We repair heavy machine frames, buckets and booms in our own depots, and we build our own workshop equipment. Our welders still turn big jobs with the crane, which is slow and has nearly hurt people. I want a floor-standing welding positioner that lifts, tilts and turns the job: 20 a year, in series for the depots. Our own fitters will keep it running, so wear parts should come out of catalogues, and they must be able to work safely under the empty table when it is up.

It has to take 4500 kg, with the centre of gravity 300 mm off the table and up to 120 mm off its axis. It lifts 1150 mm, in under a minute, from a table height of no more than 1.3 m. It tilts 140 degrees and turns without end, from 0.2 rpm for welding to at least 1.3 rpm for positioning. The table should be at least 1300 mm across and take our M16 clamp bolts. Weld return is 600 A, and that current mustn't go through the bearings. If a hose bursts or the power fails, the load stays where it is. Anyone working at it needs a stop within reach.

The depots have 400 V three-phase on 32 A sockets; plan on 9 kW. It's indoors, with grinding dust and spatter, on 250 mm reinforced concrete. Folded down, and leaving out any loose controls, it must fit a bay of 3.3 by 2.4 m. We move machines between depots, so a 5 t crane has to pick it up. I'd like to build it for under 60,000 euros, everything included.

## Design

**What the load asks**

The payload weighs 4500 × 9.81 = 44.1 kN. At 120 mm off the axis it asks 5.3 kN m to turn. With the table upright, its centre stands 300 mm ahead of the face, so the distance from face to pivot decides the tilt torque. Lifting, tilting and holding upright are three separate load cases.

**Lifting without a tower**

A column with a slide would lift 1150 mm, but it needs long machined ways that carry the whole overhang, and it stands beside the table at full height. A scissor lift under a tilting table loses on height. Half a 1300 mm table is 650, folded scissors take about 400, and bearing and drive about 250. That uses up the 1.3 m before any job overhangs.

I choose an arm under the table, 1685 mm between pins, with a link above it on each side. Arm and links form a parallelogram, so the table keeps its angle as it rises. The arm swings 47 degrees from 7.5 above level: 1685 × (sin 54.5° − sin 7.5°) = 1152 mm. The table's top starts at 1150.

**Why 140 degrees takes two stages**

The links' rear ends sit on a rocker that shares the arm's rear pins. Pulling the rocker forward tilts the carrier at the arm's nose. One stage of 140 degrees fails: with the arm up, the 718 mm crank lines up with the arm after 113 degrees, and the link then has no lever. At 90 degrees it still has 718 × sin 22.6° = 276 mm. The rocker therefore gives 90 degrees, and a second hinge between carrier and head gives 50.

With the arm down, a full tilt would put the table's corner about 40 mm below the floor. The safety relay lets the head tip only with the arm up, and lets the arm sink only with the head closed.

**Six rams and one pump**

The lift asks about 104 kN m at the bottom. On a 324 mm lever that is 320 kN. Electric screws of that size, in three pairs, would strain the price; catalogue cylinders share one pump.

| Movement | Asked, kN m | Rams | Lever, mm | Relief, bar | Given, kN m |
|---|---|---|---|---|---|
| Lift from the bottom | 104 | two, 125 bore | 324 | 155 | 123 |
| Tilt from level, load 120 off axis | 30 | two, 100/56, pulling | 231 | 145 | 36 |
| Back from upright | 51 | same, pushing | 386 | 120 | 73 |
| Close the upright head | 35 | two, 125/50, pulling | 104 | 200 | 43 |

The asked figures include estimated masses of the moving parts. A full lift needs 494 mm × 2 × 12,272 mm² = 12.1 litres. An 11 cm³ pump gives 15 l/min, so it takes 48 s. At 220 bar that is 5.5 kW of oil power, from a 7.5 kW motor.

Each ram carries a double counterbalance valve on its barrel, so a burst hose leaves the oil locked in. At level the rocker lies on two M24 screws and the head on four shimmed pads. The rams clamp them there, so the table's level does not depend on ram length.

**Turning, and keeping the current out of the balls**

A four-point slewing ring with 102 outer teeth takes load and overturning moment in one catalogue part. A 20-tooth pinion and a 186:1 helical-worm reducer drive it. The 1420 rpm motor gives 1420 / 186 / 5.1 = 1.5 rpm; 0.2 rpm is 190 rpm at the motor, held by inverter and encoder.

The load asks 5.3 / 5.1 = 1.04 kN m at the reducer, which is rated 2.3. Tooth force is 5300 / 0.306 = 17 kN, on output bearings rated 45. Motor torque is 10.1 N m, so the gears must pass 55% of it. At an estimated 66% they give 6.3 kN m at the table. The 10 N m spring brake holds 10 × 186 × 5.1 = 9.5 kN m at the table.

Two sprung brushes of 400 A each run on a copper track under the table, and two leads take the current to a 700 A socket. Brushes, leads and socket are insulated from the frame.

The table is 1500 mm across flats and 34 thick, with eight 20 mm slots. A 49 mm spacer joins its 720 mm screw circle to the ring's 566.

**Plates that nest, bored after welding**

At 20 a year and this price, patterns and tooling do not pay. The frames are S355 plate, laser or plasma cut and welded by hand. On each side the arm plates lie outermost, then carrier and rocker plates, then the head's cheeks, with 5 mm between frames. Welding moves the pin holes, so they are bored in line afterwards.

The pins are 60 mm, of 42CrMo4, induction hardened and ground. Closing the upright head puts 35 / 0.104 = 337 kN on two rams, or 84 kN per head bush. On 60 × 50 mm of bronze that is 28 N/mm² before the weight is added. No bush bears more than 33, and wrapped bronze bushes commonly bear 40 in motion. Bushes turned by us would be one more wear part that no catalogue has, so they are bought, 60 × 65 × 50 mm. They are pressed in and greased through nipples; each is drilled 4 mm for the grease, so that one spare fits every place. They have no flange, and 4.5 mm of shim rings fill each gap between frames.

**Bolted down, not ballasted**

With the arm down and the table upright, the load's centre stands 880 mm ahead of the front pads: 39 kN m. The machine's own weight returns roughly 20. Ballast with a margin of 1.5 would add about 1.6 t and take it past the 5 t crane. Six M24 floor studs through the side beams do the job; I estimate 4 kN on each rear one.

**Hoses and leads over the pivots**

The second-stage oil hoses run along the arm's outer plates, motor and weld leads along the inner ones. The leads' loops over the nose are clamped at both ends; the hoses are clamped under the arm's ties and end at the rams' fittings. So each loop's length is fixed. A rolled saddle keeps the second-stage hoses off the nose's sleeve.

**Building and servicing it**

1. Weld, bore and paint the frames, then press in the bushes.
2. Bolt tank, pump and valves into the middle bay of the base.
3. Lay in the rocker, pin the tilt and lift rams, then shim and pin the arm.
4. Add carrier, links and second-stage rams.
5. Fit ring and gearbox to the head on a bench. An eccentric ring sets the backlash.
6. Pin the head, bolt on the table, then fit cabinet, guards and controls.

For work underneath, a steel channel strut lies over a lift rod between gland and eye and bears the raised, empty linkage, about 25 kN, or 14 N/mm² on its section. A hatch in the gear guard reaches the teeth.

**Check against the brief**

- 4500 kg at 300 and 120 mm: met by calculation for rams and table drive; the smallest margins are 1.18 on the lift and 6.3 / 5.3 = 1.19 on the turn, before friction in rams and ring. To cover that, the reliefs can be raised towards the main valve's 220 bar, and the table drive peaks at 9.4 kN m. With the table upright the load puts 44.1 × 0.423 = 18.7 kN m on the slewing ring, whose rating is still to be confirmed. Proof load to be tested.
- Lift 1150 mm: met, 1152. Under a minute: met, 48 s at rated flow.
- Table at most 1.3 m high: met, 1.15 m.
- Tilt 140 degrees: met, but the last 50 only with the arm up.
- Endless turning: met. At least 1.3 rpm: met, 1.5. Smooth running at 0.2 rpm: to be tested.
- Table at least 1300 mm, M16 bolts: met, 1500 mm and 20 mm slots.
- 600 A outside the bearings: met, 700 A, as long as nobody clamps a second return lead to the frame; the ring itself is not insulated.
- Load held: met by valves on all six rams, set to 250 bar or more where the load asks 165 at most, and the brake.
- Stops within reach: met on both sides with the arm down or the table upright; missed on both sides of the level table when it is raised, and in front of the table. Cabinet, pedestal and pedal post each have one, but all three stand on the near side, so a fourth stands on the far side, on an anchored post in the same stop circuit. The post is 1500 mm from the machine's middle, where the table's corners reach 850, and 630 ahead of the level table's axis, halfway to the upright load. With the arm down, a welder beside either, 1200 from the middle, has √(630² + 300²) = 698 mm to it. Its lead runs under the base, between the pads. With the arm up, the level table's axis lies 692 mm further back, and a welder beside it has √(1322² + 300²) = 1356 mm to the post. A fifth stop is to stand 1260 mm behind the fourth, on a like anchored post in the same stop circuit. On the near side, pedal post or pedestal is within 500 mm of a welder at the lowered or upright table. Beside the raised level table only the cabinet's stop is near, 290 mm above the floor, where ISO 13850 asks for 600. From 1200 mm ahead of the lowered table's axis, the nearest is √(404² + 1267²) = 1330 mm away. A sixth post has to stand on the near side of the raised table. A seventh has to stand 1900 mm ahead of the lowered table's axis, 700 from the welder in front, where a job 600 mm high clears it as it tilts.
- 400 V, 32 A: met, about 16 A. 9 kW: met by calculation. With both motors at full load, 7.5 + 1.5 kW, their losses would take the mains draw above 9 kW, so the controller lets the table turn only while no ram moves. The pump motor alone, at an assumed 88% efficiency, draws 7.5 / 0.88 = 8.5 kW. The 120 W control supply and a 30 W fan bring that to about 8.7. But the relief valve holds the oil to 5.5 kW, so pump and motor together need only pass 5.5 / 8.85 = 62%, and about 75% is usual. The draw is to be measured.
- Bay 3.3 × 2.4 m: met, 2.96 × 1.92 m at the table's worst angle, but only once pedestal and anchored stops are taken off their floor anchors and set aside with the pedal post. Left standing, the far stop's foot reaches 1.68 m from the middle, where the table reaches 0.85, and makes the width 1.92 − 0.85 + 1.68 = 2.75 m.
- 5 t crane: met on mass, 3740 kg; how it hangs in the slings is to be tested. The sling holes lie in the carrier, near the front, so the rear slings' place has to be worked out first from the centre of mass.
- Safe work underneath: met with the strut in place, the table empty and level, and the mains plug pulled and locked out; the strut holds only the arm, and the other rams could still tilt the table.
- Catalogue wear parts: met for rams, valves, ring, reducer, brushes and bushes; missed for pins, pinion and copper track, which are our own. Would stocked spares do for these three? If not, catalogue parts have to be found, and the pivots, the gear and the brushes' track worked out around them.
- Dust and spatter: the cabinet has a foam seal and filter mats, and the rams have wipers; to be tested.
- 250 mm reinforced concrete: bears the pads, as even all 89 kN of machine, load and studs on one pad of 280 × 120 mm is 2.6 N/mm². The studs' kind and depth are still to be chosen for it.
- 60,000 euros: not costed; bought parts, plate and hours have to be priced before release. Plate frames, catalogue rams and one pump serve it.

Weak spots: the machine cannot work unbolted. A plate by the tilt buttons says so, and whoever sets the machine up tightens all six studs' nuts to torque before the first tilt. A hard push on the pedestal's stop can tip it unless its foot is anchored, so two M8 floor anchors hold it, and two more hold the far stop's post. Like the studs, they belong to the floor. The knee of the head's cheeks bears an estimated 180 N/mm² with the loaded table upright, and needs strain gauges at the proof load.

The model that follows still has our own pins, pinion and copper track, and does not show the fifth, sixth and seventh stops yet. Those stops, the question of the spares, the slewing ring's rating and the costing hold up its release.

design.py (build123d, millimetres) builds the pieces and their assembly, and ends with product, the parts list, where each made piece names the folder of its shop programs. Its other words: bodies: what moves as one, the first standing still; joins: how the copies of a body hold; joints: a tree, each at 0 in the pose drawn; stops: copies that meet at the end of a range; loops: pins that close a linkage; couples: gears, screws, belts and cables; cables: drawn only; order: each copy with the way it comes from, and how far; show: about six seconds of the product at work; stands: false if it is held, hung or bolted down; mounted: what a wall, door or bench holds; beside: lies by the product; carries: the load of its use; yearly: how many are made in a year; spec: the ratings, loads, sizes and flows of such a product; turn: leaves its place by turning; drives: what moves each axis; tools: tool points with their payload; unit: two parts of one bought reducer or screw. Part 1 of 5:

FILE: design.py
"""Hydraulic welding positioner for 4500 kg: it lifts 1150, tilts 140 degrees in two stages (90 + 50) and turns without end."""

from math import acos, atan2, cos, degrees, dist, pi, radians, sin, tan

from build123d import *


def polar(radius, angle, centre=(0, 0)):
    return centre[0] + radius * cos(radians(angle)), centre[1] + radius * sin(radians(angle))


def plus(a, b):
    return a[0] + b[0], a[1] + b[1]


# Linkage, in side view: places are (x, z)
REAR = (-1280, 360)  # arm and rocker turn about the same pins
ARM_LENGTH, ARM_ANGLE = 1685, 7.5
CRANK = (-700, 160)  # from either end of the arm to the same end of the link
CRANK_RAM = (-305, 300)  # from the rear pins to the tilt rams' rods
CROSS_BAR_AT = (-310, 25)
NOSE_TO_HEAD = (0, 150)
NOSE_TO_TIP_RAM = (-228, 122)
HEAD_TO_TIP_ROD = (-720, 150)
LIFT_ROD_AT = 720  # along the arm
LIFT_FOOT = (205, 185)
TILT_FOOT = (0, 330)
LIFT_RANGE, TILT_RANGE, TIP_RANGE = 47, 90, 50
NOSE = polar(ARM_LENGTH, ARM_ANGLE, REAR)
LINK_REAR, LINK_FRONT = plus(REAR, CRANK), plus(NOSE, CRANK)
HEAD_PIVOT = plus(NOSE, NOSE_TO_HEAD)
LIFT_EYE = polar(LIFT_ROD_AT, ARM_ANGLE, REAR)
TILT_EYE = plus(REAR, CRANK_RAM)
TIP_FOOT, TIP_EYE = plus(NOSE, NOSE_TO_TIP_RAM), plus(HEAD_PIVOT, HEAD_TO_TIP_ROD)

# Linkage, across: each side's plates stand in pairs about its middle plane; an _IN is from there to a plate's inner face
SIDES = (-1, 1)
MID = 400
PLATE, CHEEK, LUG, GAP = 25, 20, 40, 5
CHEEK_IN = 65
CARRIER_IN = CHEEK_IN + CHEEK + GAP  # the rocker's plates too
CARRIER_OUT = CARRIER_IN + PLATE
ARM_IN = CARRIER_OUT + GAP
ARM_BOSS = 50  # at the rear pins
BRACKET_IN = ARM_IN + ARM_BOSS + GAP
LUG_PITCH = 200
LUG_OUT = LUG_PITCH + LUG / 2

# Pivots
PIN, PIN_PLAY, LEAD_IN = 60, 0.1, 1
COLLAR_D, COLLAR_H, PIN_HEAD_D, PIN_HEAD_H, PIN_FLATS, PIN_CENTRE = 78, 6, 74, 18, 66, 6
PIN_THREAD, PIN_PITCH, PIN_END, RELIEF_D, RELIEF_W = 50, 1.5, 17, 47.6, 3  # for a KMK 10 lock nut, which seats on the shoulder of the shank
NUT_D, NUT_H = 70, 14
PEG, PEG_L, PEG_DROP, PEG_OUT = 10, 20, 6.5, 35  # a dowel under the collar keeps each pin from turning
NOTCH_W, NOTCH_TO, NOTCH_H, NOTCH_R = 10.5, 37.5, 13, 3.5  # it lies in a notch of the plate
BUSH_D, BUSH_PRESS, BUSH_L = 65, 0.08, ARM_BOSS  # a catalogue size; 33 N/mm2 at most under the rated load
BUSH_BORE = PIN + 0.06  # it closes to size as the bush is pressed in
OIL_HOLE, OIL_AT = 4, 12  # drilled in every bush, so that one spare fits every place
SHIM_D, SHIM_T = 75, 4.5  # DIN 988 packs, made up at each bush to leave 0.5; without them the frames nest with 5 a side
SLEEVE_D, SLEEVE_WALL = 90, 13.5
NIPPLE, NIPPLE_PITCH, NIPPLE_ASIDE = 8, 1, 30  # DIN 71412
WELD_FIT = 1.6  # of a cut hole round the raw bar or tube that is welded into it
GRIP = {
    "Head": 2 * (CHEEK_IN + CHEEK),
    "Link": 2 * CARRIER_OUT,
    "Carrier": 2 * (CARRIER_OUT + CHEEK),
    "Arm": 2 * (ARM_IN + PLATE),
    "Rear": 2 * (BRACKET_IN + PLATE),
    "Rocker": MID + CARRIER_OUT - LUG_PITCH + LUG / 2,
    "Foot": 360,
    "Lug": 2 * LUG_OUT,
}

BASE_FRONT, BASE_HALF, PAD_T = 390, 630, 40
BASE_LENGTH = 2500
BEAM_H, FLANGE_W, END_FLANGE_W, FLANGE_T, WEB_T = 240, 120, 90, 15, 12
BASE_REAR, BASE_MID = BASE_FRONT - BASE_LENGTH, BASE_FRONT - BASE_LENGTH / 2
BASE_TOP, WEB_H, WEB_Z = PAD_T + BEAM_H, BEAM_H - 2 * FLANGE_T, PAD_T + BEAM_H / 2
SIDE_Y, INNER_Y, END_WEB_IN = BASE_HALF - FLANGE_W / 2, 240, 50
RIB_X, CROSS_X, RIB_T = (-1280, -560), -130, 20
ANCHOR_D, ANCHOR_X, ANCHOR_OUT = 26, (295, -800, -2000), 32  # for M24 floor studs, with a nut under and over the flange
PAD_L, PAD_W = 280, 120
BOSS_D, BOSS_L, BOSS_PLATE_L = 100, 80, 200
CABLE_PORT_D, CABLE_PORT_X, HOSE_PORT_D, HOSE_PORT_X = 110, -800, 130, (-1000, -750)
SOCKET_X, SOCKET_HOLE, SOCKET_SCREWS, SOCKET_BACK = -1900, 56, 60, 34  # IEC 60309 32 A flange, which the weld return shares
JUNCTION_X, JUNCTION, JUNCTION_SCREWS, JUNCTION_PITCH = -1125, (90, 90, 44), 110, 21
BEARER_W, BEARER_T, BEARER_HOLES, BEARER_X = 120, 20, (70, 280), (-1955, -1205, -925)
SENSOR, SENSOR_PITCH, SENSOR_THREAD, SENSOR_L, SENSOR_NUT = 18, 1, 44, 56, (24, 4)  # M18 x 1 limit switches
SENSOR_R, SENSOR_PROUD, SENSOR_GAP, BRACKET_R = 140, 12, 3, 175
SENSOR_SLOT = (38.5, 18.5)  # each switch is set 10 either way, and clamped between two nuts
FLAG_D, ROCKER_FLAG_ANGLE = 25, 193  # the rocker's flag passes 10 over the arm with all rams at their ends
FLAG_LEAD, LEVEL_LEAD = 4, 2  # a flag covers its switch in the last degree of an end, and in the last three before the rocker's rests
SENSOR_ANGLES = (  # arm down, arm up, rocker level, rocker upright
    ARM_ANGLE - FLAG_LEAD, ARM_ANGLE + LIFT_RANGE + FLAG_LEAD, ROCKER_FLAG_ANGLE + LEVEL_LEAD, ROCKER_FLAG_ANGLE - TILT_RANGE - FLAG_LEAD,
)
TAB_W, TAB_L, TAB_T, TAB_AT = 40, 110, 8, (-610, 295)  # its switch sees the closed head's cheek, 25 inside the edge

# Stops at level: the rams clamp the rocker on two screws and the head on four pads, 1.5 and 1.8 degrees before their own ends
REST_D, REST_H, REST_SCREW, REST_NUT = 60, 125, (24, 80), (36, 21.5)  # a turn of the screws is a quarter of a degree
REST_THREAD = (24, 65, 21, 72)
HEEL_W, HEEL_H, HEEL_DROP = 70, 30, 65
STOP_L, STOP_W, STOP_T, STOP_SCREWS = 64, 35, 12, 44
STOP_SHIM_T, LEDGE_T = 2, 20  # the shims are changed until the table is level and all four cheeks bear

# Service strut: it lies over a lift rod, from gland to eye, and bears the raised linkage, 25 kN, while rocker and head lie on their stops
STRUT_L, STRUT_W, STRUT_H, STRUT_T, STRUT_R, STRUT_NOTCH = 540, 104, 110, 6, 10, 10
STRUT_KEEPERS, STRUT_KEEPER_Z, WING_SCREW = 300, 94, (10, 40)  # the wing screws that stow it on the base keep it on the rod

# Arm, rocker, links and carrier
EYE_R, BELLY, BELLY_L, LINK_R = 80, 105, 200, 60
REAR_EYE_R = 72  # under the rear pins, so that arm and rocker turn 6 or more above the base
EYE_FLAT = 68  # under the eyes of carrier and head, where a vise holds them
LUG_FIXTURE = [(-400, 110), (-530, 140), (-330, 150)]  # holes that hold a lug while it is bored
TIE_FROM, TIE_TO, TIE_TOP = 620, 1100, 78
ARM_TUBE_D, ARM_TUBE_AT, CROSS_WALL = 120, 1300, 10
GUIDE_D, GUIDE_WALL, GUIDE_L, GUIDE_DROP = 55, 4, 30, 75  # rings for hoses and cables
GUIDE_AT = (280, 590, 1130)  # between the arm's plates: cables along the inner one, and hoses through the first two along the outer one
CLAMP_L, CLAMP_W, CLAMP_H, CLAMP_COVER, CLAMP_PITCH = 53, 30, 26, 3, 29  # twin clamps DIN 3015-3 group 2, at both ends of each loop over the nose
CLAMP_THREAD = (8, 14, 6.8, 16.5)
HOSE_CLAMP_AT, HOSE_CLAMP_IN = 1080, 55  # under the arm's ties
SADDLE_R, SADDLE_FROM, SADDLE_ANGLE = 72, 160, 85  # it keeps the tip hoses off the nose's sleeve
POST_D, POST_L, HANGER_L, HANGER_X = 40, 40, 255, (170, 180)  # they carry the leads' clamps; the near one hangs below the reducer
ARM_POSTS = ((1500, -55, 25), (1450, 0, 55))  # near and far: along the arm, above its middle, and the leads' angle to it
CARRIER_TUBE_D, CARRIER_TUBE_AT = 100, (-400, 85)
CROSS_BAR_D, CROSS_BAR_PROUD, CROSS_BAR_EYE = 80, 40, 66
LUG_EYE_R, CAP_FROM, CAP_L, CAP_T = 52, 60, 230, 12
LINK_BAR_L, FORK_FROM = 1040, 900
SLING_HOLE_D, SLING_HOLE_AT, DOUBLER_REAR = 40, (-112, 160), -275

# Head and table: heights from the floor
TABLE_X = HEAD_PIVOT[0] - 390
CHEEK_H, CHEEK_EDGE, ROD_EYE_R = 212, 120, 58  # above the head's pivot
STOP_Z = EYE_R + STOP_SHIM_T + STOP_T  # where the flat under each cheek's eye meets its pad
SCALLOP_X, SCALLOP_L, SCALLOP_H, SCALLOP_R = -520, 170, 12, 100  # with all side play taken up the cheeks clear the tip barrels by 8, and their doublers by 6
HEAD_FRONT, HEAD_REAR, HEAD_HALF, HEAD_CORNER = 535, -505, 515, 100
HEAD_BORE, HEAD_PASS = 100, 25  # under the table's bore; under the seat's screws and for the grease tubes
SEAT_D, SEAT_BORE, SEAT_T = 520, 400, 20
RING_H, RING_STEP, RING_BORE, RACE_D, RING_SPIGOT = 80, 10, 390, 500, 4  # slewing ring 012.30.500 to JB/T 2300
INNER_PCD, OUTER_PCD, RING_BOLTS = 434, 566, 20
MODULE, RING_TEETH, RING_SHIFT, RING_TIP, PINION_TEETH, BACKLASH = 6, 102, 0.5, 628.8, 20, 0.3
GREASE_ANGLES, GREASE_R, ELBOW_RISE, ELBOW_REACH = (153, 207), 520, 12, 18  # the ring's ports are piped to nipples at the head's rear edge
SPACER_D, SPACER_BORE, SPACER_T = 780, 520, 49
TABLE, TABLE_R, TABLE_T, TABLE_BORE = 1500, 850, 34, 50
TABLE_PCD, TABLE_BOLTS, SINK_D, SINK_H = 720, 30, 30, 17
SLOT_W, SLOT_FROM, SLOT_TO = 20, 520, (700, 760)
DOWEL, DOWEL_L, DOWEL_PCD, DOWEL_ANGLE = 12, 30, 660, 90
DOWEL_SLOT = (14, 12.1)  # one dowel locates the table, and the other clocks it in a radial slot of its underside
TRACK_D, TRACK_BORE, TRACK_T, TRACK_PCD, TRACK_SCREWS = 360, 200, 8, 230, 6  # inside the slewing ring, away from the gears' grease
SHROUD_R, SHROUD_H, SHROUD_T = 450, 143, 3
HATCH_ANGLE, HATCH_H, COVER_ANGLE, COVER_H, COVER_SCREWS = 28, 100, 38, 126, (33, 80)  # the teeth are greased and gauged through it
BRUSH_R, BRUSH_SIZE, BRUSH_PITCH, BRUSH_SCREWS, BRUSH_BODY, BRUSH_STUD = 150, (50, 32), 60, 150, (124, 44), -25  # they are changed from under the head
HEAD_Z = HEAD_PIVOT[1] + CHEEK_H
RING_Z = HEAD_Z + PLATE + SEAT_T
SPACER_Z = RING_Z + RING_H
TABLE_Z = SPACER_Z + SPACER_T

# Table drive
MESH_ANGLE = -4.5 * 360 / RING_TEETH  # at a gap of the ring
MESH_CENTRES = 368.9  # the ring's shift opens them from 366, and the teeth work at 21.2 degrees
PINION_AT = polar(MESH_CENTRES, MESH_ANGLE)
PINION_W, HUB_D, HUB_L, PINION_RECESS_D, PINION_RECESS = 64, 95, 33, 76, 16
PINION_BORE, KEY_W, KEY_L, KEY_TOP = 60, 18, 70, 34.4  # shaft end 60 x 80 with two DIN 6885 keys
PINION_L = HUB_L + PINION_W
HOB_FILLET = ((2.6, 0.1), (1.3, 0.55), (0.3, 1.5), (0, 2.5))  # the pinion's root: mm above it, degrees from the flank
END_WASHER_D, END_WASHER_T = 72, 12
REDUCER_RATIO, REDUCER_FLANGE, REDUCER_FLANGE_T, REDUCER_PCD, REDUCER_SPIGOT = 186, 350, 18, 300, 160
ECCENTRIC_D, ECCENTRIC = 180, 0.7  # a ring round the spigot is turned to set the backlash
CASE_W, CASE_CORNER, CASE_H, WORM_OFFSET, WORM_DROP, WORM_FLANGE = 250, 70, 110, 125, 110, 190
TABLE_MOTOR = dict(flange=140, bolts=115, hole=8, spigot=95, neck=140, shaft=24, stub=50, key=8, body=174, length=480, cowl=265, top=134, box=98)  # IEC 90L B14; the cowl covers brake, encoder and fan
PUMP_MOTOR = dict(flange=300, bolts=265, hole=15, spigot=230, neck=230, shaft=38, stub=80, key=10, body=258, length=425, cowl=103, top=188, box=120)  # IEC 132M B5

# Rams: eyes are the gaps that the cross tubes at foot and rod lie in; base, length and valve are measured along the barrel from the foot's pin
LIFT_RAM = dict(bore=125, rod=70, stud=56, tube=145, closed=812, stroke=505, base=90, gland=70, length=725, eyes=(200, 2 * ARM_IN), neck=75, valve=135, bar=250)
TILT_RAM = dict(bore=100, rod=56, stud=42, tube=115, closed=1030, stroke=595, base=90, gland=70, length=923, eyes=(LUG_PITCH - LUG,) * 2, neck=95, valve=330, bar=250)
TIP_RAM = dict(bore=125, rod=50, stud=42, tube=145, closed=520, stroke=172, base=75, gland=55, length=352, eyes=(2 * CARRIER_IN, 2 * CHEEK_IN), neck=85, valve=150, bar=300)
RAM_EYE_D, EYE_PLAY, RAM_CAP, RAM_STUD, ROD_NUT_H, EYE_BLEND = 88, 2, 22, 42, 10, 8
RELIEF = {"Lift": (155, 100), "Tilt": (120, 145), "Tip": (140, 200)}  # bar, pushing and pulling; the rated load asks 130 to lift, 124 to tilt when 140 off the axis, and 165 to close the head
MAIN_RELIEF, OVERLOAD = 220, 230  # bar; the holding valves open at their rams' rating, 1.3 times the overload or more
VALVE_L, VALVE_W, VALVE_H, VALVE_PAD, VALVE_SCREWS = 100, 60, 40, 6, (30, 40)
TOP_PORT, SWITCH_PORT, PIPE_PITCH, TOP_PORT_DEPTH, TOP_PORT_X = 16.66, 13.16, 1.337, 10, -35  # ISO 228 G3/8 and G1/4
ELBOW_TURN, ELBOW_H, ELBOW_BEND, ELBOW_L = 55, 45, 15, 62  # one hose comes to each lift valve from above

# Power unit, in the middle bay
TANK_X, TANK_L, TANK_W, TANK_H, TANK_WALL, TANK_PLATE, TANK_LIP = -1580, 760, 340, 222, 3, 8, 50
TANK_RIM, GASKET_T, GASKET_SQUEEZE = 20, 2, 0.3  # the lid comes off for cleaning
TANK_Z = PAD_T + BEARER_T
RIM_Z = TANK_Z + 2 * TANK_PLATE + TANK_H
LID_Z = RIM_Z + GASKET_T - GASKET_SQUEEZE + TANK_PLATE
DRAIN, DRAIN_PITCH, DRAIN_Z, DRAIN_BOSS = 22, 1.5, 20, (32, 15)  # low in both ends
PORT, PORT_PITCH = 27, 2  # the fittings bring their own face seals
SUCTION_AT, FILTER_AT, BREATHER_AT = (352, 0), (-170, 100), (-300, -100)
MANIFOLD_AT, MANIFOLD_L, MANIFOLD_H, STATION, MANIFOLD_SCREWS = 215, 170, 80, 56, (56, 104)
SPOOL_H, SANDWICH_H, SPOOL_SCREWS = 50, 40, (32, 40.5)  # ISO 4401 size 03
PUMP_Z, BELL_L, BELL_FRONT, PUMP_HOLES = 215, 150, -840, (72, 100)  # group 2 flange with an 80 pilot and a 1:5 taper shaft

# Guards
GUARD_FRONT, GUARD_L, GUARD_TOP, GUARD_H, GUARD_TUBE, SHEET = 30, 1800, 585, 410, 30, 2
CROSS_PITCH, CROSS_ROW, CROSS_ROWS, CROSS_COLUMNS, CROSS_L, CROSS_W, CROSS_FIRST = 74, 36, 10, 24, 34, 4, (45, 36)
GUSSET_L, GUSSET_H, GUSSET_T, GUSSET_FOOT_W, GUSSET_SCREWS, GUSSET_SCREW_IN = 160, 152, 6, 60, 90, 34
GUARD_POST_X = (GUARD_FRONT - GUARD_TUBE / 2, GUARD_FRONT - GUARD_L + GUARD_TUBE / 2)
GUSSET_X = [x - GUARD_TUBE / 2 + GUSSET_L / 2 for x in GUARD_POST_X]

# Cabinet: places on door and panel are (x, z) from its middle, on its sides (z from the middle, depth from the back)
CABINET_X, CABINET_BACK, CABINET_Z = -1205, -830, 345
CABINET_W, CABINET_H, CABINET_D, DOOR_D, RIM_W = 580, 540, 176, 20, 22
SEAL_W, SEAL_T, DOOR_GAP = 10, 3, 2  # the door's edge presses a foam seal on the rim
FRAME_TUBE, FRAME_RAIL_L, OUTRIGGER_Z, FRAME_PLATE, FRAME_SCREWS = 40, 640, 120, (110, 70, 8), 80
FRAME_FOOT = CABINET_Z - CABINET_H / 2
CABINET_SCREWS, PANEL_SCREWS, PANEL_SIZE, PANEL_T, PANEL_STAND = (CABINET_W - FRAME_TUBE, 340), (476, 440), (504, 470), 3, 10
FRAME_X = [CABINET_X + s * CABINET_SCREWS[0] / 2 for s in SIDES]
BUTTON_HOLE, CLINCH_HOLE = 22.3, 5.4  # for 22 mm controls, and for M4 clinch nuts
BODY_STUD, DOOR_STUD, BOND_STUD, STUD_FOOT = (-150, -252), (-200, -190), (-100, -225), 2  # earth studs; the last is outside, facing one on the base
WALL_CLIP_AT, DOOR_CLIP_AT, CLIP_REACH, FEED = (-34, 125), (-249, -20), 14, 8  # they hold both ends of the main switch's feed where it loops by the hinges
FLOOR_STAY_AT, DOOR_STAY_AT = (-120, 70), (-130, -205)  # a wire rope between these studs stops the door at 100 degrees
DOOR_CONTROLS = {"Twin button": (-135, 85), "White lamp": (-22, 85), "Red lamp": (91, 85), "Green button": (-135, -55), "Stop button": (-22, -55), "Main switch": (91, -55), "Door lock": (225, -15)}
LEGENDS, LEGEND_T = ("White lamp", "Red lamp", "Green button"), 1.5
FAN_AT, FAN, FAN_SCREWS = (130, 92), 120, 105
BLANK_AT, BLANK_HOLE = (245, 14), 8
OUTLET_AT, INLET_AT = (40, 92), (-225, 50)  # the air's outlet and the mains inlet, on the left side
SMALL_GLANDS, BIG_GLANDS = ((-131, 40), (-137, 92), (-187, 40), (-240, 88)), ((1, -192, 96), (-1, -180, 125))
PEDAL_GLAND, FAR_GLAND, SMALL_GLAND, BIG_GLAND = (255, 40), (-34, 40), 16, 32
HINGE_Z, HINGE_SCREWS = (-180, 180), (22, 36)
RAIL_X, RAIL_Z, RAIL_L, RAIL_SCREWS = -70, (170, 0, -157), 340, 320  # EN 60715 rails
INVERTER_AT, INVERTER, INVERTER_SCREWS = (175, 120), (90, 170, 130), 156
MODULES = {  # rail, place along it, width, height, depth
    "Breakers": (0, -95, 108, 82, 70),
    "Power supply": (0, -10, 40, 110, 95),
    "Controller": (0, 85, 125, 90, 75),
    "Contactor": (1, -115, 55, 125, 88),
    "Safety relay": (1, -55, 45, 100, 90),
    "Valve relays": (1, 50, 110, 80, 65),
    "Mains terminals": (2, -129, 50, 56, 45),
    "Terminals": (2, 26, 256, 70, 62),
}

# Pedestal and pedal post: each in its own frame, with x across and y back from the front edge of its foot
PEDESTAL_AT, PEDESTAL_TURN, PEDAL_AT, PEDAL_TURN = (792, -1502), 36, (458, -1672), 33
FAR_STOP_AT, FAR_STOP_TURN = (630, 1680), 180  # with the arm down its post stands halfway between the level table's axis and the upright load, within 700 of a welder beside either
FOOT_W, FOOT_L, FOOT_T, FOOT_CORNER, FOOT_HOLES = 185, 222, 12, 28, (94, 91)  # the holes take the pedal, or under the desk and the far stop two M8 floor anchors
POST_Y, POST_TOP, CONDUIT_Z = 198, 828, 45
DESK_W, DESK_SLOPE, DESK_ANGLE, DESK_FRONT, DESK_Y = 360, 168, 30, 42, 83
DESK_PLATE, DESK_PLATE_Y, DESK_SCREWS = (90, 126, 5), 159, (66, 100)
DESK_D = DESK_SLOPE * cos(radians(DESK_ANGLE))
FASCIA_T, FASCIA_SCREWS = 3, [(x, y) for x in (-171, 0, 171) for y in (9, 154)]
SCREEN_AT, SCREEN, SCREEN_CUT, SCREEN_SCREWS = (-21, 83), (186, 126), (166, 112), (176, 90)
NOTICE_AT, NOTICE, NOTICE_T = (118, 14), (80, 18), 1  # below the black buttons
DESK_CONTROLS = {"White lamp": [(-143, 123)], "Speed knob": [(-143, 82)], "Green button": [(-143, 43)], "Green lamp": [(95, 123)], "Stop button": [(141, 123)], "Black button": [(x, y) for x in (95, 141) for y in (82, 43)]}
HANDLE_Z, HANDLE_D, HANDLE_L, GRIP_D, GRIP_L = 600, 14, 135, 26, 125
PEDAL_POST_Y, PEDAL_POST_TOP, PEDAL_HANDLE_Z, PEDAL_HANDLE_L, STATION_W, STATION_SCREWS = 180, 808, 645, 130, 68, 50
PEDAL_HANDLE_D, PEDAL_HANDLE_R, STATION_BASE_H, STATION_LID_H = 22, 8, 32, 34
GROMMET, CONDUIT_HOLE, PEDAL_LEAD_Z, STOP_LEAD_Z = 16, 25, 30, 56

M4_CLEAR, M6_CLEAR, M8_CLEAR, M10_CLEAR, M12_CLEAR, M16_CLEAR, M6_SINK, M8_SINK, M12_SINK = 4.5, 6.6, 9, 11, 13.5, 17.5, 13.6, 18.1, 27.1  # ISO 273 holes, and the countersinks for ISO 10642
PITCH = {3: 0.5, 4: 0.7, 5: 0.8, 6: 1, 8: 1.25, 10: 1.5, 12: 1.75, 16: 2}
UP = (Align.CENTER, Align.CENTER, Align.MIN)
DOWN = (Align.CENTER, Align.CENTER, Align.MAX)


# Shapes that several pieces share


def swung(at, angle):
    return polar(dist((0, 0), at), degrees(atan2(at[1], at[0])) + angle)


def circle_of_holes(diameter, count, start=0):
    return [polar(diameter / 2, start + 360 * k / count) for k in range(count)]


def corners(across, along):
    return [(sx * across / 2, sy * along / 2) for sx in SIDES for sy in SIDES]


def weld_hole(at, d=SLEEVE_D):
    """A cut hole for a bar or tube at this place, which lies on the hole's bottom to be welded in."""
    return plus(at, (0, WELD_FIT / 2 - 0.05)), d + WELD_FIT


def along_x(x, y=0, z=0):
    return Location((x, y, z), (0, 90, 0))


def across(x, y=0, z=0, way=1):
    return Location((x, y, z), (-90 * way, 0, 0))


def belt(*discs):
    """The outline that runs anticlockwise round discs (x, y, r): r = 0 is a sharp corner, r < 0 a hollow one."""
    ways = [degrees(atan2(b[1] - a[1], b[0] - a[0]) - acos((a[2] - b[2]) / dist(a[:2], b[:2]))) for a, b in zip(discs, discs[1:] + discs[:1])]
    with BuildSketch() as outline:
        with BuildLine():
            for k, (x, y, r) in enumerate(discs):
                come, go, after = ways[k - 1], ways[k], discs[(k + 1) % len(discs)]
                if r:
                    sweep = (go - come) % 360 - 360 * (r < 0)
                    ThreePointArc(*(polar(r, come + f * sweep, (x, y)) for f in (0, 0.5, 1)))
                Line(polar(r, go, (x, y)), polar(after[2], go, after[:2]))
        make_face()
    return outline.sketch


def oblong(length, width, radius=0):
    with BuildSketch() as outline:
        RectangleRounded(length, width, radius) if radius else Rectangle(length, width)
    return outline.sketch


def disc(diameter):
    with BuildSketch() as outline:
        Circle(diameter / 2)
    return outline.sketch


def plate(outline, thickness, holes=(), bores=(), notches=()):
    """A flat piece on z = 0. Holes and bores are (place, diameter); bores are machined, with a lead-in at each end. Notches are the bores that take a pin's peg, from either face."""
    with BuildPart() as piece:
        with BuildSketch():
            add(outline)
            for place, d in (*holes, *bores):
                with Locations(place):
                    Circle(d / 2, mode=Mode.SUBTRACT)
        extrude(amount=thickness)
        if mouths := [e for e in piece.edges().filter_by(GeomType.CIRCLE) if any(abs(e.radius - d / 2) < 0.01 and dist(tuple(e.arc_center)[:2], at) < 0.01 for at, d in bores)]:
            chamfer(mouths, LEAD_IN)
        for place in notches:
            with BuildSketch(Plane.XY, Plane.XY.offset(thickness)):
                with Locations(place):
                    RectangleRounded(NOTCH_TO, NOTCH_W, NOTCH_R, align=(Align.MIN, Align.CENTER))
            extrude(amount=NOTCH_H, both=True, mode=Mode.SUBTRACT)
    return piece.part


def turned(*points):
    """A round piece from its half section, (radius, z)."""
    with BuildPart() as piece:
        with BuildSketch(Plane.XZ):
            with BuildLine():
                Polyline(*points, close=True)
            make_face()
        revolve(axis=Axis.Z)
    return piece.part


def round_tube(diameter, wall, length, nipple=None):
    with BuildPart() as tube:
        with BuildSketch():
            Circle(diameter / 2)
            if wall:
                Circle(diameter / 2 - wall, mode=Mode.SUBTRACT)
        extrude(amount=length)
        if nipple:
            with Locations(Plane.YZ * Location((0, nipple))):
                Cylinder(NIPPLE / 2, diameter, align=UP, mode=Mode.SUBTRACT)
    return tube.part


def square_tube(side, length, one_wall=()):
    """Holes are (z, diameter, angle), through the wall that faces that way."""
    with BuildPart() as tube:
        with BuildSketch():
            RectangleRounded(side, side, 2 * SHEET)
            RectangleRounded(side - 2 * SHEET, side - 2 * SHEET, SHEET, mode=Mode.SUBTRACT)
        extrude(amount=length)
        for z, d, angle in one_wall:
            with Locations(Plane((0, 0, z), z_dir=(*polar(1, angle), 0))):
                Cylinder(d / 2, side, align=UP, mode=Mode.SUBTRACT)
    return tube.part


def folded(points, thickness, radius=0):
    """The section of a folded sheet whose outside runs anticlockwise through points; the inner radius is one thickness, unless it is given."""
    with BuildSketch() as section:
        with BuildLine():
            FilletPolyline(*points, radius=thickness + (radius or thickness))
            offset(amount=thickness, side=Side.LEFT)
        make_face()
    return section.sketch


def tray(width, height, depth):
    """A sheet with four folded sides, which meet at the corners and are welded there."""
    with BuildPart() as box:
        for plane, across, along in ((Plane.XZ, width, height), (Plane.YZ, height, width)):
            with BuildSketch(plane):
                add(folded([(-across / 2, depth), (-across / 2, 0), (across / 2, 0), (across / 2, depth)], SHEET))
            extrude(amount=along / 2 - 2 * SHEET, both=True)
            with BuildSketch(plane):
                with Locations(*((s * (across - SHEET) / 2, depth) for s in SIDES)):
                    Rectangle(SHEET, depth - 2 * SHEET, align=(Align.CENTER, Align.MAX))
            extrude(amount=along / 2 - SHEET - 0.1, both=True)
    return box.part


def blind_hole(d, depth, core, core_depth):
    """The room of a blind hole from z = 0 down: tapped or reamed to depth, drilled on to core_depth, and the drill's point."""
    return turned((0, 0), (d / 2, 0), (d / 2, -depth), (core / 2, -depth), (core / 2, -core_depth), (0, -core_depth - 0.3 * core))


def tapped_post(diameter, length, hole):
    with BuildPart() as post:
        Cylinder(diameter / 2, length, align=UP)
        with Locations((0, 0, length)):
            add(blind_hole(*hole), mode=Mode.SUBTRACT)
    return post.part


def gear(teeth, tip_d, shift=0):
    """Involute teeth of 20 degrees, the first on +x."""
    pitch, thickness = MODULE * teeth / 2, MODULE * (pi / 2 + 2 * shift * tan(radians(20))) - BACKLASH / 2
    base, root, tip = pitch * cos(radians(20)), pitch + (shift - 1.25) * MODULE, tip_d / 2
    involute = lambda r: tan(acos(base / r)) - acos(base / r)
    half = lambda r: degrees(thickness / 2 / pitch + involute(pitch) - involute(max(r, base)))
    foot, count = max(base, root), 6 if teeth < 40 else 2
    heel = half(root) + HOB_FILLET[-1][1] * (root < base)
    radii = [foot + (tip - foot) * (k / count) ** 1.5 for k in range(count + 1)]
    with BuildSketch() as outline:
        with BuildLine():
            for k in range(teeth):
                at = 360 * k / teeth
                for s in SIDES:
                    flank = [polar(r, at + s * half(r)) for r in radii]
                    Spline(*flank) if count > 2 else ThreePointArc(*flank)
                    if root < base:
                        Spline(flank[0], *(polar(root + rise, at + s * (half(base) + swing)) for rise, swing in HOB_FILLET))
                ThreePointArc(*(polar(tip, at + s * half(tip)) for s in (-1, 0, 1)))
                ThreePointArc(polar(root, at + heel), polar(root, at + 180 / teeth), polar(root, at + 360 / teeth - heel))
        make_face()
    return outline.sketch


# Base

GUSSET_HOLES = [(x - BASE_MID + s * GUSSET_SCREWS / 2, FLANGE_W / 2 - GUSSET_SCREW_IN) for x in GUSSET_X for s in SIDES]


def make_side_top_flange():
    return plate(oblong(BASE_LENGTH, FLANGE_W), FLANGE_T, [(at, 10) for at in GUSSET_HOLES])


def make_side_bottom_flange():
    return plate(oblong(BASE_LENGTH, FLANGE_W), FLANGE_T, [((x - BASE_MID, ANCHOR_OUT), ANCHOR_D) for x in ANCHOR_X])


BOSS_HOLE = weld_hole((LIFT_FOOT[0] - BASE_MID, LIFT_FOOT[1] - WEB_Z), BOSS_D)
SOCKET_HOLES = [plus((SOCKET_X - BASE_MID, 0), at) for at in corners(SOCKET_SCREWS, SOCKET_SCREWS)]
OUTRIGGER_HOLES = [(x - BASE_MID + s * FRAME_SCREWS / 2, OUTRIGGER_Z - WEB_Z) for x in FRAME_X for s in SIDES]
JUNCTION_HOLES = [(JUNCTION_X - BASE_MID, s * JUNCTION_SCREWS / 2) for s in SIDES]


def make_side_web():
    ports = [((CABLE_PORT_X - BASE_MID, 0), CABLE_PORT_D), ((SOCKET_X - BASE_MID, 0), SOCKET_HOLE)]
    return plate(oblong(BASE_LENGTH, WEB_H), WEB_T, [BOSS_HOLE, *ports, *((at, 10) for at in OUTRIGGER_HOLES), *((at, 6) for at in SOCKET_HOLES)])


def make_inner_flange():
    return plate(oblong(BASE_LENGTH - 2 * END_FLANGE_W, FLANGE_W), FLANGE_T)


def make_inner_web():
    return plate(oblong(BASE_LENGTH - 2 * END_WEB_IN - WEB_T, WEB_H), WEB_T, [BOSS_HOLE, *(((x - BASE_MID, 0), HOSE_PORT_D) for x in HOSE_PORT_X), *((at, 6) for at in JUNCTION_HOLES)])


def make_end_flange():
    return plate(oblong(END_FLANGE_W, 2 * (BASE_HALF - FLANGE_W)), FLANGE_T)


def make_end_web():
    return plate(oblong(2 * SIDE_Y - WEB_T, WEB_H), WEB_T)


def make_bay_rib():
    return plate(oblong(SIDE_Y - INNER_Y - WEB_T, WEB_H), RIB_T, [((0, 0), HOSE_PORT_D)])


def make_cross_plate():
    return plate(oblong(2 * INNER_Y - WEB_T, WEB_H), RIB_T)


def make_bearer():
    return plate(oblong(BEARER_W, 2 * INNER_Y - FLANGE_W), BEARER_T, [(at, 12) for at in corners(*BEARER_HOLES)])


def make_pad():
    return plate(oblong(PAD_L, PAD_W), PAD_T)


PIN_BORE = [((0, 0), PIN)]


def make_outer_bracket():
    drop = BASE_TOP - REAR[1]
    return plate(belt((-130, drop, 0), (130, drop, 0), (0, 0, EYE_R)), PLATE, bores=PIN_BORE, notches=[(0, 0)])


SENSOR_HOLES = [polar(SENSOR_R, a) for a in SENSOR_ANGLES]


def make_inner_bracket():
    drop = BASE_TOP - REAR[1]
    with BuildSketch() as outline:
        add(belt((-BRACKET_R - 15, drop, 0), (BRACKET_R + 15, drop, 0), (0, 0, BRACKET_R)))
        for at, angle in zip(SENSOR_HOLES, SENSOR_ANGLES):
            with Locations(at):
                SlotOverall(*SENSOR_SLOT, rotation=angle + 90, mode=Mode.SUBTRACT)
    return plate(outline.sketch, PLATE, bores=PIN_BORE)


def make_rest_post():
    return tapped_post(REST_D, REST_H, REST_THREAD)


LUG_TIP, LUG_DROP = BASE_FRONT - 25 - TILT_FOOT[0], BASE_TOP - TILT_FOOT[1]


def make_ram_lug():
    return plate(belt((-120, LUG_DROP, 0), (LUG_TIP, LUG_DROP, 0), (LUG_TIP, LUG_DROP + 8, 0), (0, 0, LUG_EYE_R)), LUG, bores=PIN_BORE, notches=[(0, 0)])


def make_centre_lug():
    rear, web, flange = (x - TILT_FOOT[0] for x in (CROSS_X + RIB_T / 2, BASE_FRONT - END_WEB_IN - WEB_T / 2, BASE_FRONT - END_FLANGE_W))
    bottom, under = LUG_DROP - 190, LUG_DROP - FLANGE_T - 10
    return plate(belt((rear, LUG_DROP, 0), (rear, bottom, 0), (web, bottom, 0), (web, under, 0), (flange, under, 0), (flange, LUG_DROP, 0), (LUG_TIP, LUG_DROP, 0), (LUG_TIP, LUG_DROP + 8, 0), (0, 0, LUG_EYE_R)), LUG, bores=PIN_BORE)


def make_boss_plate():
    """It boxes the beam and carries the boss next to the ram's eye"""
    return plate(oblong(BOSS_PLATE_L, WEB_H), RIB_T, [((0, BOSS_HOLE[0][1]), BOSS_HOLE[1])])


def make_ram_boss():
    return plate(disc(BOSS_D), BOSS_L, bores=PIN_BORE, notches=[(0, 0)])


STRUT_HOLES = [(s * (CABINET_SCREWS[0] - FRAME_SCREWS) / 2, 0) for s in SIDES]  # it is stowed on the far web, by the holes that take the outriggers on the near one
KEEPER_HOLES = [(s * STRUT_KEEPERS / 2, STRUT_W / 2, STRUT_KEEPER_Z) for s in SIDES]


def make_service_strut():
    half = STRUT_W / 2
    with BuildPart() as strut:
        with BuildSketch(Plane.YZ):
            add(folded([(-half, STRUT_H), (-half, 0), (half, 0), (half, STRUT_H)], STRUT_T, STRUT_R))
        extrude(amount=STRUT_L / 2, both=True)
        with Locations(across((STRUT_L + RAM_EYE_D) / 2 - STRUT_NOTCH, 0, half)):
            Hole(RAM_EYE_D / 2)
        with Locations(*STRUT_HOLES):
            Hole(M10_CLEAR / 2)
        with Locations(*(across(*at) for at in KEEPER_HOLES)):
            Cylinder(WING_SCREW[0] / 2, STRUT_T, align=DOWN, mode=Mode.SUBTRACT)
    return strut.part


# Arm

ARM_BORES = [((LIFT_ROD_AT, 0), PIN), ((ARM_LENGTH, 0), PIN)]
ARM_TUBE_L = 2 * (MID - ARM_IN - PLATE)
FLAG_END = BRACKET_IN - SENSOR_PROUD - SENSOR_GAP
ARM_FLAG_L, ROCKER_FLAG_L = FLAG_END - ARM_IN - PLATE, FLAG_END - CARRIER_IN


def make_arm_plate():
    rear = (EYE_R + REAR_EYE_R) / 2
    outline = belt((0, EYE_R - rear, rear), *((LIFT_ROD_AT + s * BELLY_L / 2, 300 - BELLY, 300) for s in SIDES), (ARM_LENGTH, 0, EYE_R))
    return plate(outline, PLATE, [weld_hole((0, 0))], ARM_BORES, [at for at, _ in ARM_BORES])


def make_arm_boss():
    """It backs the whole of a rear bush"""
    with BuildPart() as boss:
        add(plate(disc(SLEEVE_D), ARM_BOSS, bores=[((0, 0), BUSH_D)]))
        with Locations(Plane.YZ * Location((0, ARM_BOSS - OIL_AT))):
            Cylinder(NIPPLE / 2, SLEEVE_D, align=UP, mode=Mode.SUBTRACT)
    return boss.part


def make_arm_flag():
    return round_tube(FLAG_D, 0, ARM_FLAG_L)


TIE_X = (TIE_FROM + TIE_TO) / 2
TIE_HOLES = [(HOSE_CLAMP_AT - TIE_X, s * HOSE_CLAMP_IN, CHEEK) for s in SIDES]


def make_arm_tie():
    """Drawn with its underside up. It fits either side; the hose clamp takes the inner hole."""
    with BuildPart() as tie:
        add(plate(oblong(TIE_TO - TIE_FROM, 2 * ARM_IN), CHEEK))
        with Locations(*TIE_HOLES):
            add(blind_hole(*CLAMP_THREAD), mode=Mode.SUBTRACT)
    return tie.part


def make_arm_tube():
    return round_tube(ARM_TUBE_D, CROSS_WALL, ARM_TUBE_L)


def make_hose_guide():
    return round_tube(GUIDE_D, GUIDE_WALL, GUIDE_L)


def make_clamp_post():
    return tapped_post(POST_D, POST_L, CLAMP_THREAD)


# Rocker

ROCKER_ANGLE = degrees(atan2(-CRANK[1], -CRANK[0]))  # its plates are drawn with both pins on x
ROCKER_END = swung(CRANK, -ROCKER_ANGLE)
ROCKER_BORES = [(ROCKER_END, PIN)]
ROCKER_LUG_BORES = [(CRANK, PIN), (CRANK_RAM, PIN)]


def rocker_outline():
    return belt((0, 0, REAR_EYE_R), (-300, 42, LINK_R), (-370, 42, LINK_R), (*ROCKER_END, LINK_R), (-370, -45, 70), (-300, -45, 70))


def make_rocker_outer_plate():
    return plate(rocker_outline(), PLATE, [weld_hole((0, 0))], ROCKER_BORES, [ROCKER_END])


def make_rocker_inner_plate():
    bar, flag = swung(CROSS_BAR_AT, -ROCKER_ANGLE), polar(SENSOR_R, ROCKER_FLAG_ANGLE - ROCKER_ANGLE)
    return plate(rocker_outline(), PLATE, [weld_hole((0, 0)), weld_hole(bar, CROSS_BAR_D), weld_hole(flag, FLAG_D)], ROCKER_BORES)


def make_rocker_lug():
    outline = belt((*CRANK_RAM, LUG_EYE_R), (*CRANK, LUG_EYE_R), (*CROSS_BAR_AT, CROSS_BAR_EYE))
    return plate(outline, LUG, [weld_hole(CROSS_BAR_AT, CROSS_BAR_D), *((at, M6_CLEAR) for at in LUG_FIXTURE)], ROCKER_LUG_BORES, [CRANK_RAM])


def make_rocker_flag():
    return round_tube(FLAG_D, 0, ROCKER_FLAG_L)


def make_rocker_cap():
    return plate(oblong(CAP_L, 2 * LUG_OUT), CAP_T)


CROSS_BAR_L, ROCKER_SPACER_L = 2 * (MID - CARRIER_IN + CROSS_BAR_PROUD), MID - CARRIER_OUT - LUG_OUT


def make_rocker_bar():
    return round_tube(CROSS_BAR_D, 0, CROSS_BAR_L)


def make_rocker_spacer():
    return round_tube(SLEEVE_D, SLEEVE_WALL, ROCKER_SPACER_L)


def make_rocker_heel():
    """It is welded under a spacer, and lies on a rest screw."""
    with BuildSketch() as outline:
        with Locations((0, HEEL_H / 2 - HEEL_DROP)):
            Rectangle(HEEL_W, HEEL_H)
    return plate(outline.sketch, PLATE, [weld_hole((0, 0))])


BUSH_SEAT = BUSH_L + 2


def bush_sleeve(length, aside=0):
    """It is welded through its plates, takes a bush at each end, and holds the grease between them."""
    with BuildPart() as sleeve:
        add(round_tube(SLEEVE_D, SLEEVE_WALL, length, nipple=length / 2 + aside))
        with Locations((0, 0, 0), (0, 0, length)):
            Cylinder(BUSH_D / 2, 2 * BUSH_SEAT, mode=Mode.SUBTRACT)
        ends = sleeve.edges().filter_by(GeomType.CIRCLE).filter_by(lambda e: abs(e.radius - BUSH_D / 2) < 0.01).group_by(Axis.Z)
        chamfer(ends[0] + ends[-1], LEAD_IN)
    return sleeve.part


def make_pivot_sleeve():
    return bush_sleeve(GRIP["Link"])


# Links


def make_link_bar():
    return plate(belt((0, 0, LINK_R), (LINK_BAR_L, -LINK_R, 0), (LINK_BAR_L, LINK_R, 0)), LUG, [weld_hole((0, 0))])


def make_link_fork():
    return plate(belt((FORK_FROM, LINK_R, 0), (FORK_FROM, -LINK_R, 0), (ARM_LENGTH, 0, LINK_R)), PLATE, [weld_hole((ARM_LENGTH, 0))])


def make_rear_link_sleeve():
    return bush_sleeve(GRIP["Head"], NIPPLE_ASIDE)


def make_front_link_sleeve():
    return bush_sleeve(GRIP["Head"])


# Carrier

DOUBLER_BORES = [(NOSE_TO_HEAD, PIN), (NOSE_TO_TIP_RAM, PIN)]
CARRIER_BORES = [(CRANK, PIN), *DOUBLER_BORES]
CARRIER_TUBE_L = 2 * (MID - CARRIER_OUT)


def make_carrier_plate():
    outline = belt((0, 0, EYE_FLAT), (72, 70, -20), (*NOSE_TO_HEAD, EYE_R), (-705, 175, 55), (-705, 145, 55), (-522, 40, -50), (-418, 50 - EYE_FLAT, 50))
    return plate(outline, PLATE, [weld_hole((0, 0)), (SLING_HOLE_AT, SLING_HOLE_D)], CARRIER_BORES, [CRANK])


def make_carrier_doubler():
    clear = EYE_R + 7  # of the arm's nose and back
    with BuildSketch() as outline:
        add(belt((DOUBLER_REAR, NOSE_TO_HEAD[1] + EYE_R, 0), (DOUBLER_REAR, 0, 0), (*NOSE_TO_HEAD, EYE_R)))
        add(belt((DOUBLER_REAR - 10, 58, 0), (DOUBLER_REAR - 10, -clear, 0), (0, 0, clear)), mode=Mode.SUBTRACT)
    return plate(outline.sketch, CHEEK, [(SLING_HOLE_AT, SLING_HOLE_D)], DOUBLER_BORES, [at for at, _ in DOUBLER_BORES])


def make_carrier_tube():
    return round_tube(CARRIER_TUBE_D, CROSS_WALL, CARRIER_TUBE_L)


def make_switch_tab():
    half = TAB_W / 2
    with BuildSketch() as outline:
        add(belt((-half, -TAB_L, 0), (half, -TAB_L, 0), (0, (SENSOR_SLOT[0] - SENSOR_SLOT[1]) / 2, half)))
        SlotOverall(*SENSOR_SLOT, rotation=90, mode=Mode.SUBTRACT)
    return plate(outline.sketch, TAB_T)


STOP_HOLES = [(s * STOP_SCREWS / 2, 0) for s in SIDES]


def make_stop_ledge():
    return plate(oblong(STOP_L, STOP_W), LEDGE_T, [(at, 6) for at in STOP_HOLES])


def make_stop_shim():
    return plate(oblong(STOP_L, STOP_W), STOP_SHIM_T, [(at, M6_CLEAR) for at in STOP_HOLES])


def make_stop_pad():
    with BuildPart() as pad:
        add(plate(oblong(STOP_L, STOP_W), STOP_T))
        with Locations(Plane.XY.offset(STOP_T)), Locations(*STOP_HOLES):
            CounterSinkHole(M6_CLEAR / 2, M6_SINK / 2, counter_sink_angle=90)
    return pad.part


def make_hose_saddle():
    return band(SADDLE_R, 2 * CARRIER_IN, SADDLE_ANGLE)


# Head

CHEEK_BORES = [(HEAD_TO_TIP_ROD, PIN)]


def cheek(front, notches=()):
    rear = TABLE_X + HEAD_REAR - HEAD_PIVOT[0]
    eye = [(s * (EYE_R - EYE_FLAT), 0, EYE_FLAT) for s in SIDES]
    scallop = [(SCALLOP_X - SCALLOP_L / 2, CHEEK_EDGE, 0), (SCALLOP_X, CHEEK_EDGE + SCALLOP_H - SCALLOP_R, -SCALLOP_R), (SCALLOP_X + SCALLOP_L / 2, CHEEK_EDGE, 0)]
    with BuildSketch() as outline:
        add(belt(*eye, (front, CHEEK_H, 0), (rear, CHEEK_H, 0), (rear, CHEEK_H - 18, 0), (rear + 40, CHEEK_H - 18, 0), (*HEAD_TO_TIP_ROD, ROD_EYE_R), (-655, CHEEK_EDGE, 0), *scallop, (-120, CHEEK_EDGE - 15, -15)))
        with Locations((HEAD_TO_TIP_ROD[0], STOP_Z)):
            Rectangle(STOP_L, STOP_T, align=(Align.CENTER, Align.MAX), mode=Mode.SUBTRACT)
    return plate(outline.sketch, CHEEK, [weld_hole((0, 0))], CHEEK_BORES, notches)


def make_outer_cheek():
    return cheek(78, [HEAD_TO_TIP_ROD])


def make_inner_cheek():
    return cheek(140)


def make_cheek_doubler():
    """It lies inside a cheek, rounds its knee, and runs on over the tip barrel to the rod's eye. With the loaded table upright the knee bears 180 N/mm2, and the weld where it leaves the cheek's edge 90"""
    end, edge = HEAD_TO_TIP_ROD[0] + 60, CHEEK_EDGE + SCALLOP_H + 20
    return plate(belt((-95, 20, 0), (-30, 55, 0), (-30, CHEEK_H, 0), (end, CHEEK_H, 0), (end, edge, 0), (SCALLOP_X - 20, edge - 100, -100), (-380, CHEEK_H, 100), (-170, 42, -70)), PLATE)


def make_lead_hanger():
    return tapped_post(POST_D, HANGER_L, CLAMP_THREAD)


def make_head_sleeve():
    return bush_sleeve(GRIP["Head"])


REDUCER_HOLES = circle_of_holes(REDUCER_PCD, 4, 45 + MESH_ANGLE)
HEAD_PLATE_HOLES, SEAT_HOLES = [plus(PINION_AT, at) for at in REDUCER_HOLES], circle_of_holes(INNER_PCD, RING_BOLTS)
ECCENTRIC_AT = polar(ECCENTRIC, MESH_ANGLE + 90)
REDUCER_SEAT = plus(PINION_AT, ECCENTRIC_AT)
BRUSH_HOLES = [(s * BRUSH_SCREWS / 2, BRUSH_R) for s in SIDES]
GREASE_HOLES, GREASE_PASSES = ([polar(r, a) for a in GREASE_ANGLES] for r in (GREASE_R, RING_BORE / 2 - ELBOW_RISE))


def make_head_plate():
    front, half = HEAD_FRONT, HEAD_HALF
    with BuildSketch() as outline:
        add(belt((HEAD_REAR, -half, 0), (front - HEAD_CORNER, -half, 0), (front, HEAD_CORNER - half, 0), (front, half - HEAD_CORNER, 0), (front - HEAD_CORNER, half, 0), (HEAD_REAR, half, 0)))
        with Locations((0, BRUSH_R)):
            RectangleRounded(*plus(BRUSH_BODY, (4, 4)), 3, mode=Mode.SUBTRACT)
    holes = [((0, 0), HEAD_BORE), *((at, HEAD_PASS) for at in SEAT_HOLES + GREASE_PASSES), *((at, 16) for at in HEAD_PLATE_HOLES), *((at, 8) for at in BRUSH_HOLES + GREASE_HOLES)]
    return plate(outline.sketch, PLATE, holes, [(REDUCER_SEAT, ECCENTRIC_D)])


def make_ring_seat():
    with BuildPart() as seat:
        add(plate(disc(SEAT_D), SEAT_T, [((0, 0), SEAT_BORE), *((at, 16) for at in SEAT_HOLES)]))
        chamfer(seat.edges().filter_by(GeomType.CIRCLE).filter_by(lambda e: abs(e.radius - SEAT_BORE / 2) < 0.01).sort_by(Axis.Z)[-1], LEAD_IN)
    return seat.part


HATCH_AT = 90 - MESH_ANGLE  # round from the shroud's seam

COVER_R = SHROUD_R + SHROUD_T
COVER_HOLES, SHROUD_HOLES = ([plus(middle, at) for at in corners(*COVER_SCREWS)] for middle in ((COVER_ANGLE / 2, COVER_H / 2), (HATCH_AT, SHROUD_H / 2)))


def on_band(radius, angle, y):
    """A place on the outside of a rolled band, with z pointing out."""
    outside = radius + SHROUD_T
    return Pos(0, y, outside) * Rot(0, -angle, 0) * Pos(0, 0, -outside) * Rot(180, 0, 0)


def band(radius, width, angle, holes=(), d=0):
    """Rolled from the origin toward +x and up; holes are (angle, y)."""
    with BuildPart() as rolled:
        with BuildSketch(Plane.YZ):
            Rectangle(width, SHROUD_T, align=(Align.MIN, Align.MIN))
        revolve(axis=Axis((0, 0, radius + SHROUD_T), (0, -1, 0)), revolution_arc=angle)
        for at in holes:
            with Locations(on_band(radius, *at)):
                Cylinder(d / 2, 3 * SHROUD_T, mode=Mode.SUBTRACT)
    return rolled.part


def make_gear_shroud():
    with BuildPart() as shroud:
        add(band(SHROUD_R, SHROUD_H, 360, SHROUD_HOLES, CLINCH_HOLE))
        with BuildSketch(on_band(SHROUD_R, HATCH_AT - HATCH_ANGLE / 2, SHROUD_H / 2) * Rot(0, 90, 0)):
            Rectangle(4 * SHROUD_T, HATCH_H)
        revolve(axis=Axis((0, 0, COVER_R), (0, -1, 0)), revolution_arc=HATCH_ANGLE, mode=Mode.SUBTRACT)
    return shroud.part


def make_gear_cover():
    return band(COVER_R, COVER_H, COVER_ANGLE, COVER_HOLES, M4_CLEAR)


# Table and its drive

TABLE_HOLES, DOWEL_HOLES = circle_of_holes(TABLE_PCD, TABLE_BOLTS), circle_of_holes(DOWEL_PCD, 2, DOWEL_ANGLE)
OUTER_HOLES, TRACK_HOLES = circle_of_holes(OUTER_PCD, RING_BOLTS), circle_of_holes(TRACK_PCD, TRACK_SCREWS)
TABLE_DOWEL, SPACER_DOWEL = ((DOWEL, depth, DOWEL - 0.2, depth + 0.5) for depth in (DOWEL_L / 2 + 2, DOWEL_L / 2))
TRACK_THREAD = (6, 17, 5, 20)


def make_table():
    with BuildPart() as table:
        with BuildSketch():
            Rectangle(TABLE, TABLE)
            Circle(TABLE_R, mode=Mode.INTERSECT)
            Circle(TABLE_BORE / 2, mode=Mode.SUBTRACT)
            for start, end in zip((0, 45), SLOT_TO):
                with PolarLocations((SLOT_FROM + end) / 2, 4, start):
                    SlotOverall(end - SLOT_FROM, SLOT_W, mode=Mode.SUBTRACT)
        extrude(amount=TABLE_T)
        with Locations(Plane.XY.offset(TABLE_T)), Locations(*TABLE_HOLES):
            CounterBoreHole(M16_CLEAR / 2, SINK_D / 2, SINK_H)
        with Locations(Location(DOWEL_HOLES[0], (180, 0, 0))):
            add(blind_hole(*TABLE_DOWEL), mode=Mode.SUBTRACT)
        with BuildSketch():
            with Locations(DOWEL_HOLES[1]):
                SlotOverall(*DOWEL_SLOT, rotation=DOWEL_ANGLE)
        extrude(amount=TABLE_DOWEL[1], mode=Mode.SUBTRACT)
        with Locations(*(Location(at, (180, 0, 0)) for at in TRACK_HOLES)):
            add(blind_hole(*TRACK_THREAD), mode=Mode.SUBTRACT)
    return table.part


def make_table_spacer():
    with BuildPart() as spacer:
        add(plate(disc(SPACER_D), SPACER_T, [(at, 16) for at in TABLE_HOLES], [((0, 0), SPACER_BORE)]))
        with Locations(Plane.XY.offset(SPACER_T)):
            with Locations(*OUTER_HOLES):
                CounterBoreHole(M16_CLEAR / 2, SINK_D / 2, SINK_H)
            with Locations(*DOWEL_HOLES):
                add(blind_hole(*SPACER_DOWEL), mode=Mode.SUBTRACT)
    return spacer.part


def make_earth_track():
    with BuildPart() as track:
        add(plate(disc(TRACK_D), TRACK_T, [((0, 0), TRACK_BORE)]))
        with Locations(*(Location(at, (180, 0, 0)) for at in TRACK_HOLES)):
            CounterSinkHole(M6_CLEAR / 2, M6_SINK / 2, counter_sink_angle=90)
    return track.part


PINION_TIP = MODULE * (PINION_TEETH + 2)


def make_pinion():
    with BuildPart() as pinion:
        Cylinder(HUB_D / 2, HUB_L, align=UP)
        with BuildSketch(Plane.XY.offset(HUB_L)):
            add(gear(PINION_TEETH, PINION_TIP))
        extrude(amount=PINION_W)
        with Locations((0, 0, PINION_L)):
            CounterBoreHole(PINION_BORE / 2, PINION_RECESS_D / 2, PINION_RECESS)
        chamfer(pinion.edges().filter_by(GeomType.CIRCLE).filter_by(lambda e: abs(e.radius - PINION_BORE / 2) < 0.01).sort_by(Axis.Z)[0], LEAD_IN)
        Box(2 * KEY_TOP, KEY_W, PINION_L, align=UP, mode=Mode.SUBTRACT)
    return pinion.part


def make_end_washer():
    with BuildPart() as washer:
        Cylinder(END_WASHER_D / 2, END_WASHER_T, align=UP)
        with Locations((0, 0, END_WASHER_T)):
            CounterSinkHole(M12_CLEAR / 2, M12_SINK / 2, counter_sink_angle=90)
    return washer.part


# Pins and bushes


PIN_TOP, PIN_CROWN = COLLAR_H + PIN_HEAD_H, 3
PEG_DEPTH = PIN / 2 + PEG_L - PEG_OUT
PEG_HOLE = (PEG, PEG_DEPTH, PEG - 0.2, PEG_DEPTH + 0.5)


def pivot_pin(grip):
    r, thread, top = (PIN - PIN_PLAY) / 2, PIN_THREAD / 2, PIN_TOP
    shoulder, end = -grip, -grip - PIN_END
    centre = PIN_CENTRE / 2 / tan(radians(30))
    with BuildPart() as pin:
        add(turned(
            (0, top - centre), (PIN_CENTRE / 2, top), (PIN_HEAD_D / 2 - PIN_CROWN, top), (PIN_HEAD_D / 2, top - PIN_CROWN), (PIN_HEAD_D / 2, COLLAR_H), (COLLAR_D / 2, COLLAR_H), (COLLAR_D / 2, 0),
            (r, 0), (r, shoulder + LEAD_IN), (r - LEAD_IN, shoulder), (RELIEF_D / 2, shoulder), (RELIEF_D / 2, shoulder - RELIEF_W), (thread, shoulder - RELIEF_W),
            (thread, end + LEAD_IN), (thread - LEAD_IN, end), (PIN_CENTRE / 2, end), (0, end + centre),
        ))
        with BuildSketch(Plane.XY.offset(COLLAR_H)):
            Circle(COLLAR_D)
            RegularPolygon(PIN_FLATS / 2, 6, major_radius=False, mode=Mode.SUBTRACT)
        extrude(amount=PIN_HEAD_H, mode=Mode.SUBTRACT)
        with Locations(along_x(PIN / 2, 0, -PEG_DROP)):
            add(blind_hole(*PEG_HOLE), mode=Mode.SUBTRACT)
    return pin.part


def make_head_pin():
    return pivot_pin(GRIP["Head"])


def make_link_pin():
    return pivot_pin(GRIP["Link"])


def make_carrier_pin():
    return pivot_pin(GRIP["Carrier"])


def make_arm_pin():
    return pivot_pin(GRIP["Arm"])


def make_rear_pin():
    return pivot_pin(GRIP["Rear"])


def make_rocker_pin():
    return pivot_pin(GRIP["Rocker"])


def make_foot_pin():
    return pivot_pin(GRIP["Foot"])


def make_lug_pin():
    return pivot_pin(GRIP["Lug"])


BUSH_EDGE, BUSH_NOSE = 0.5, (0.7, 2)
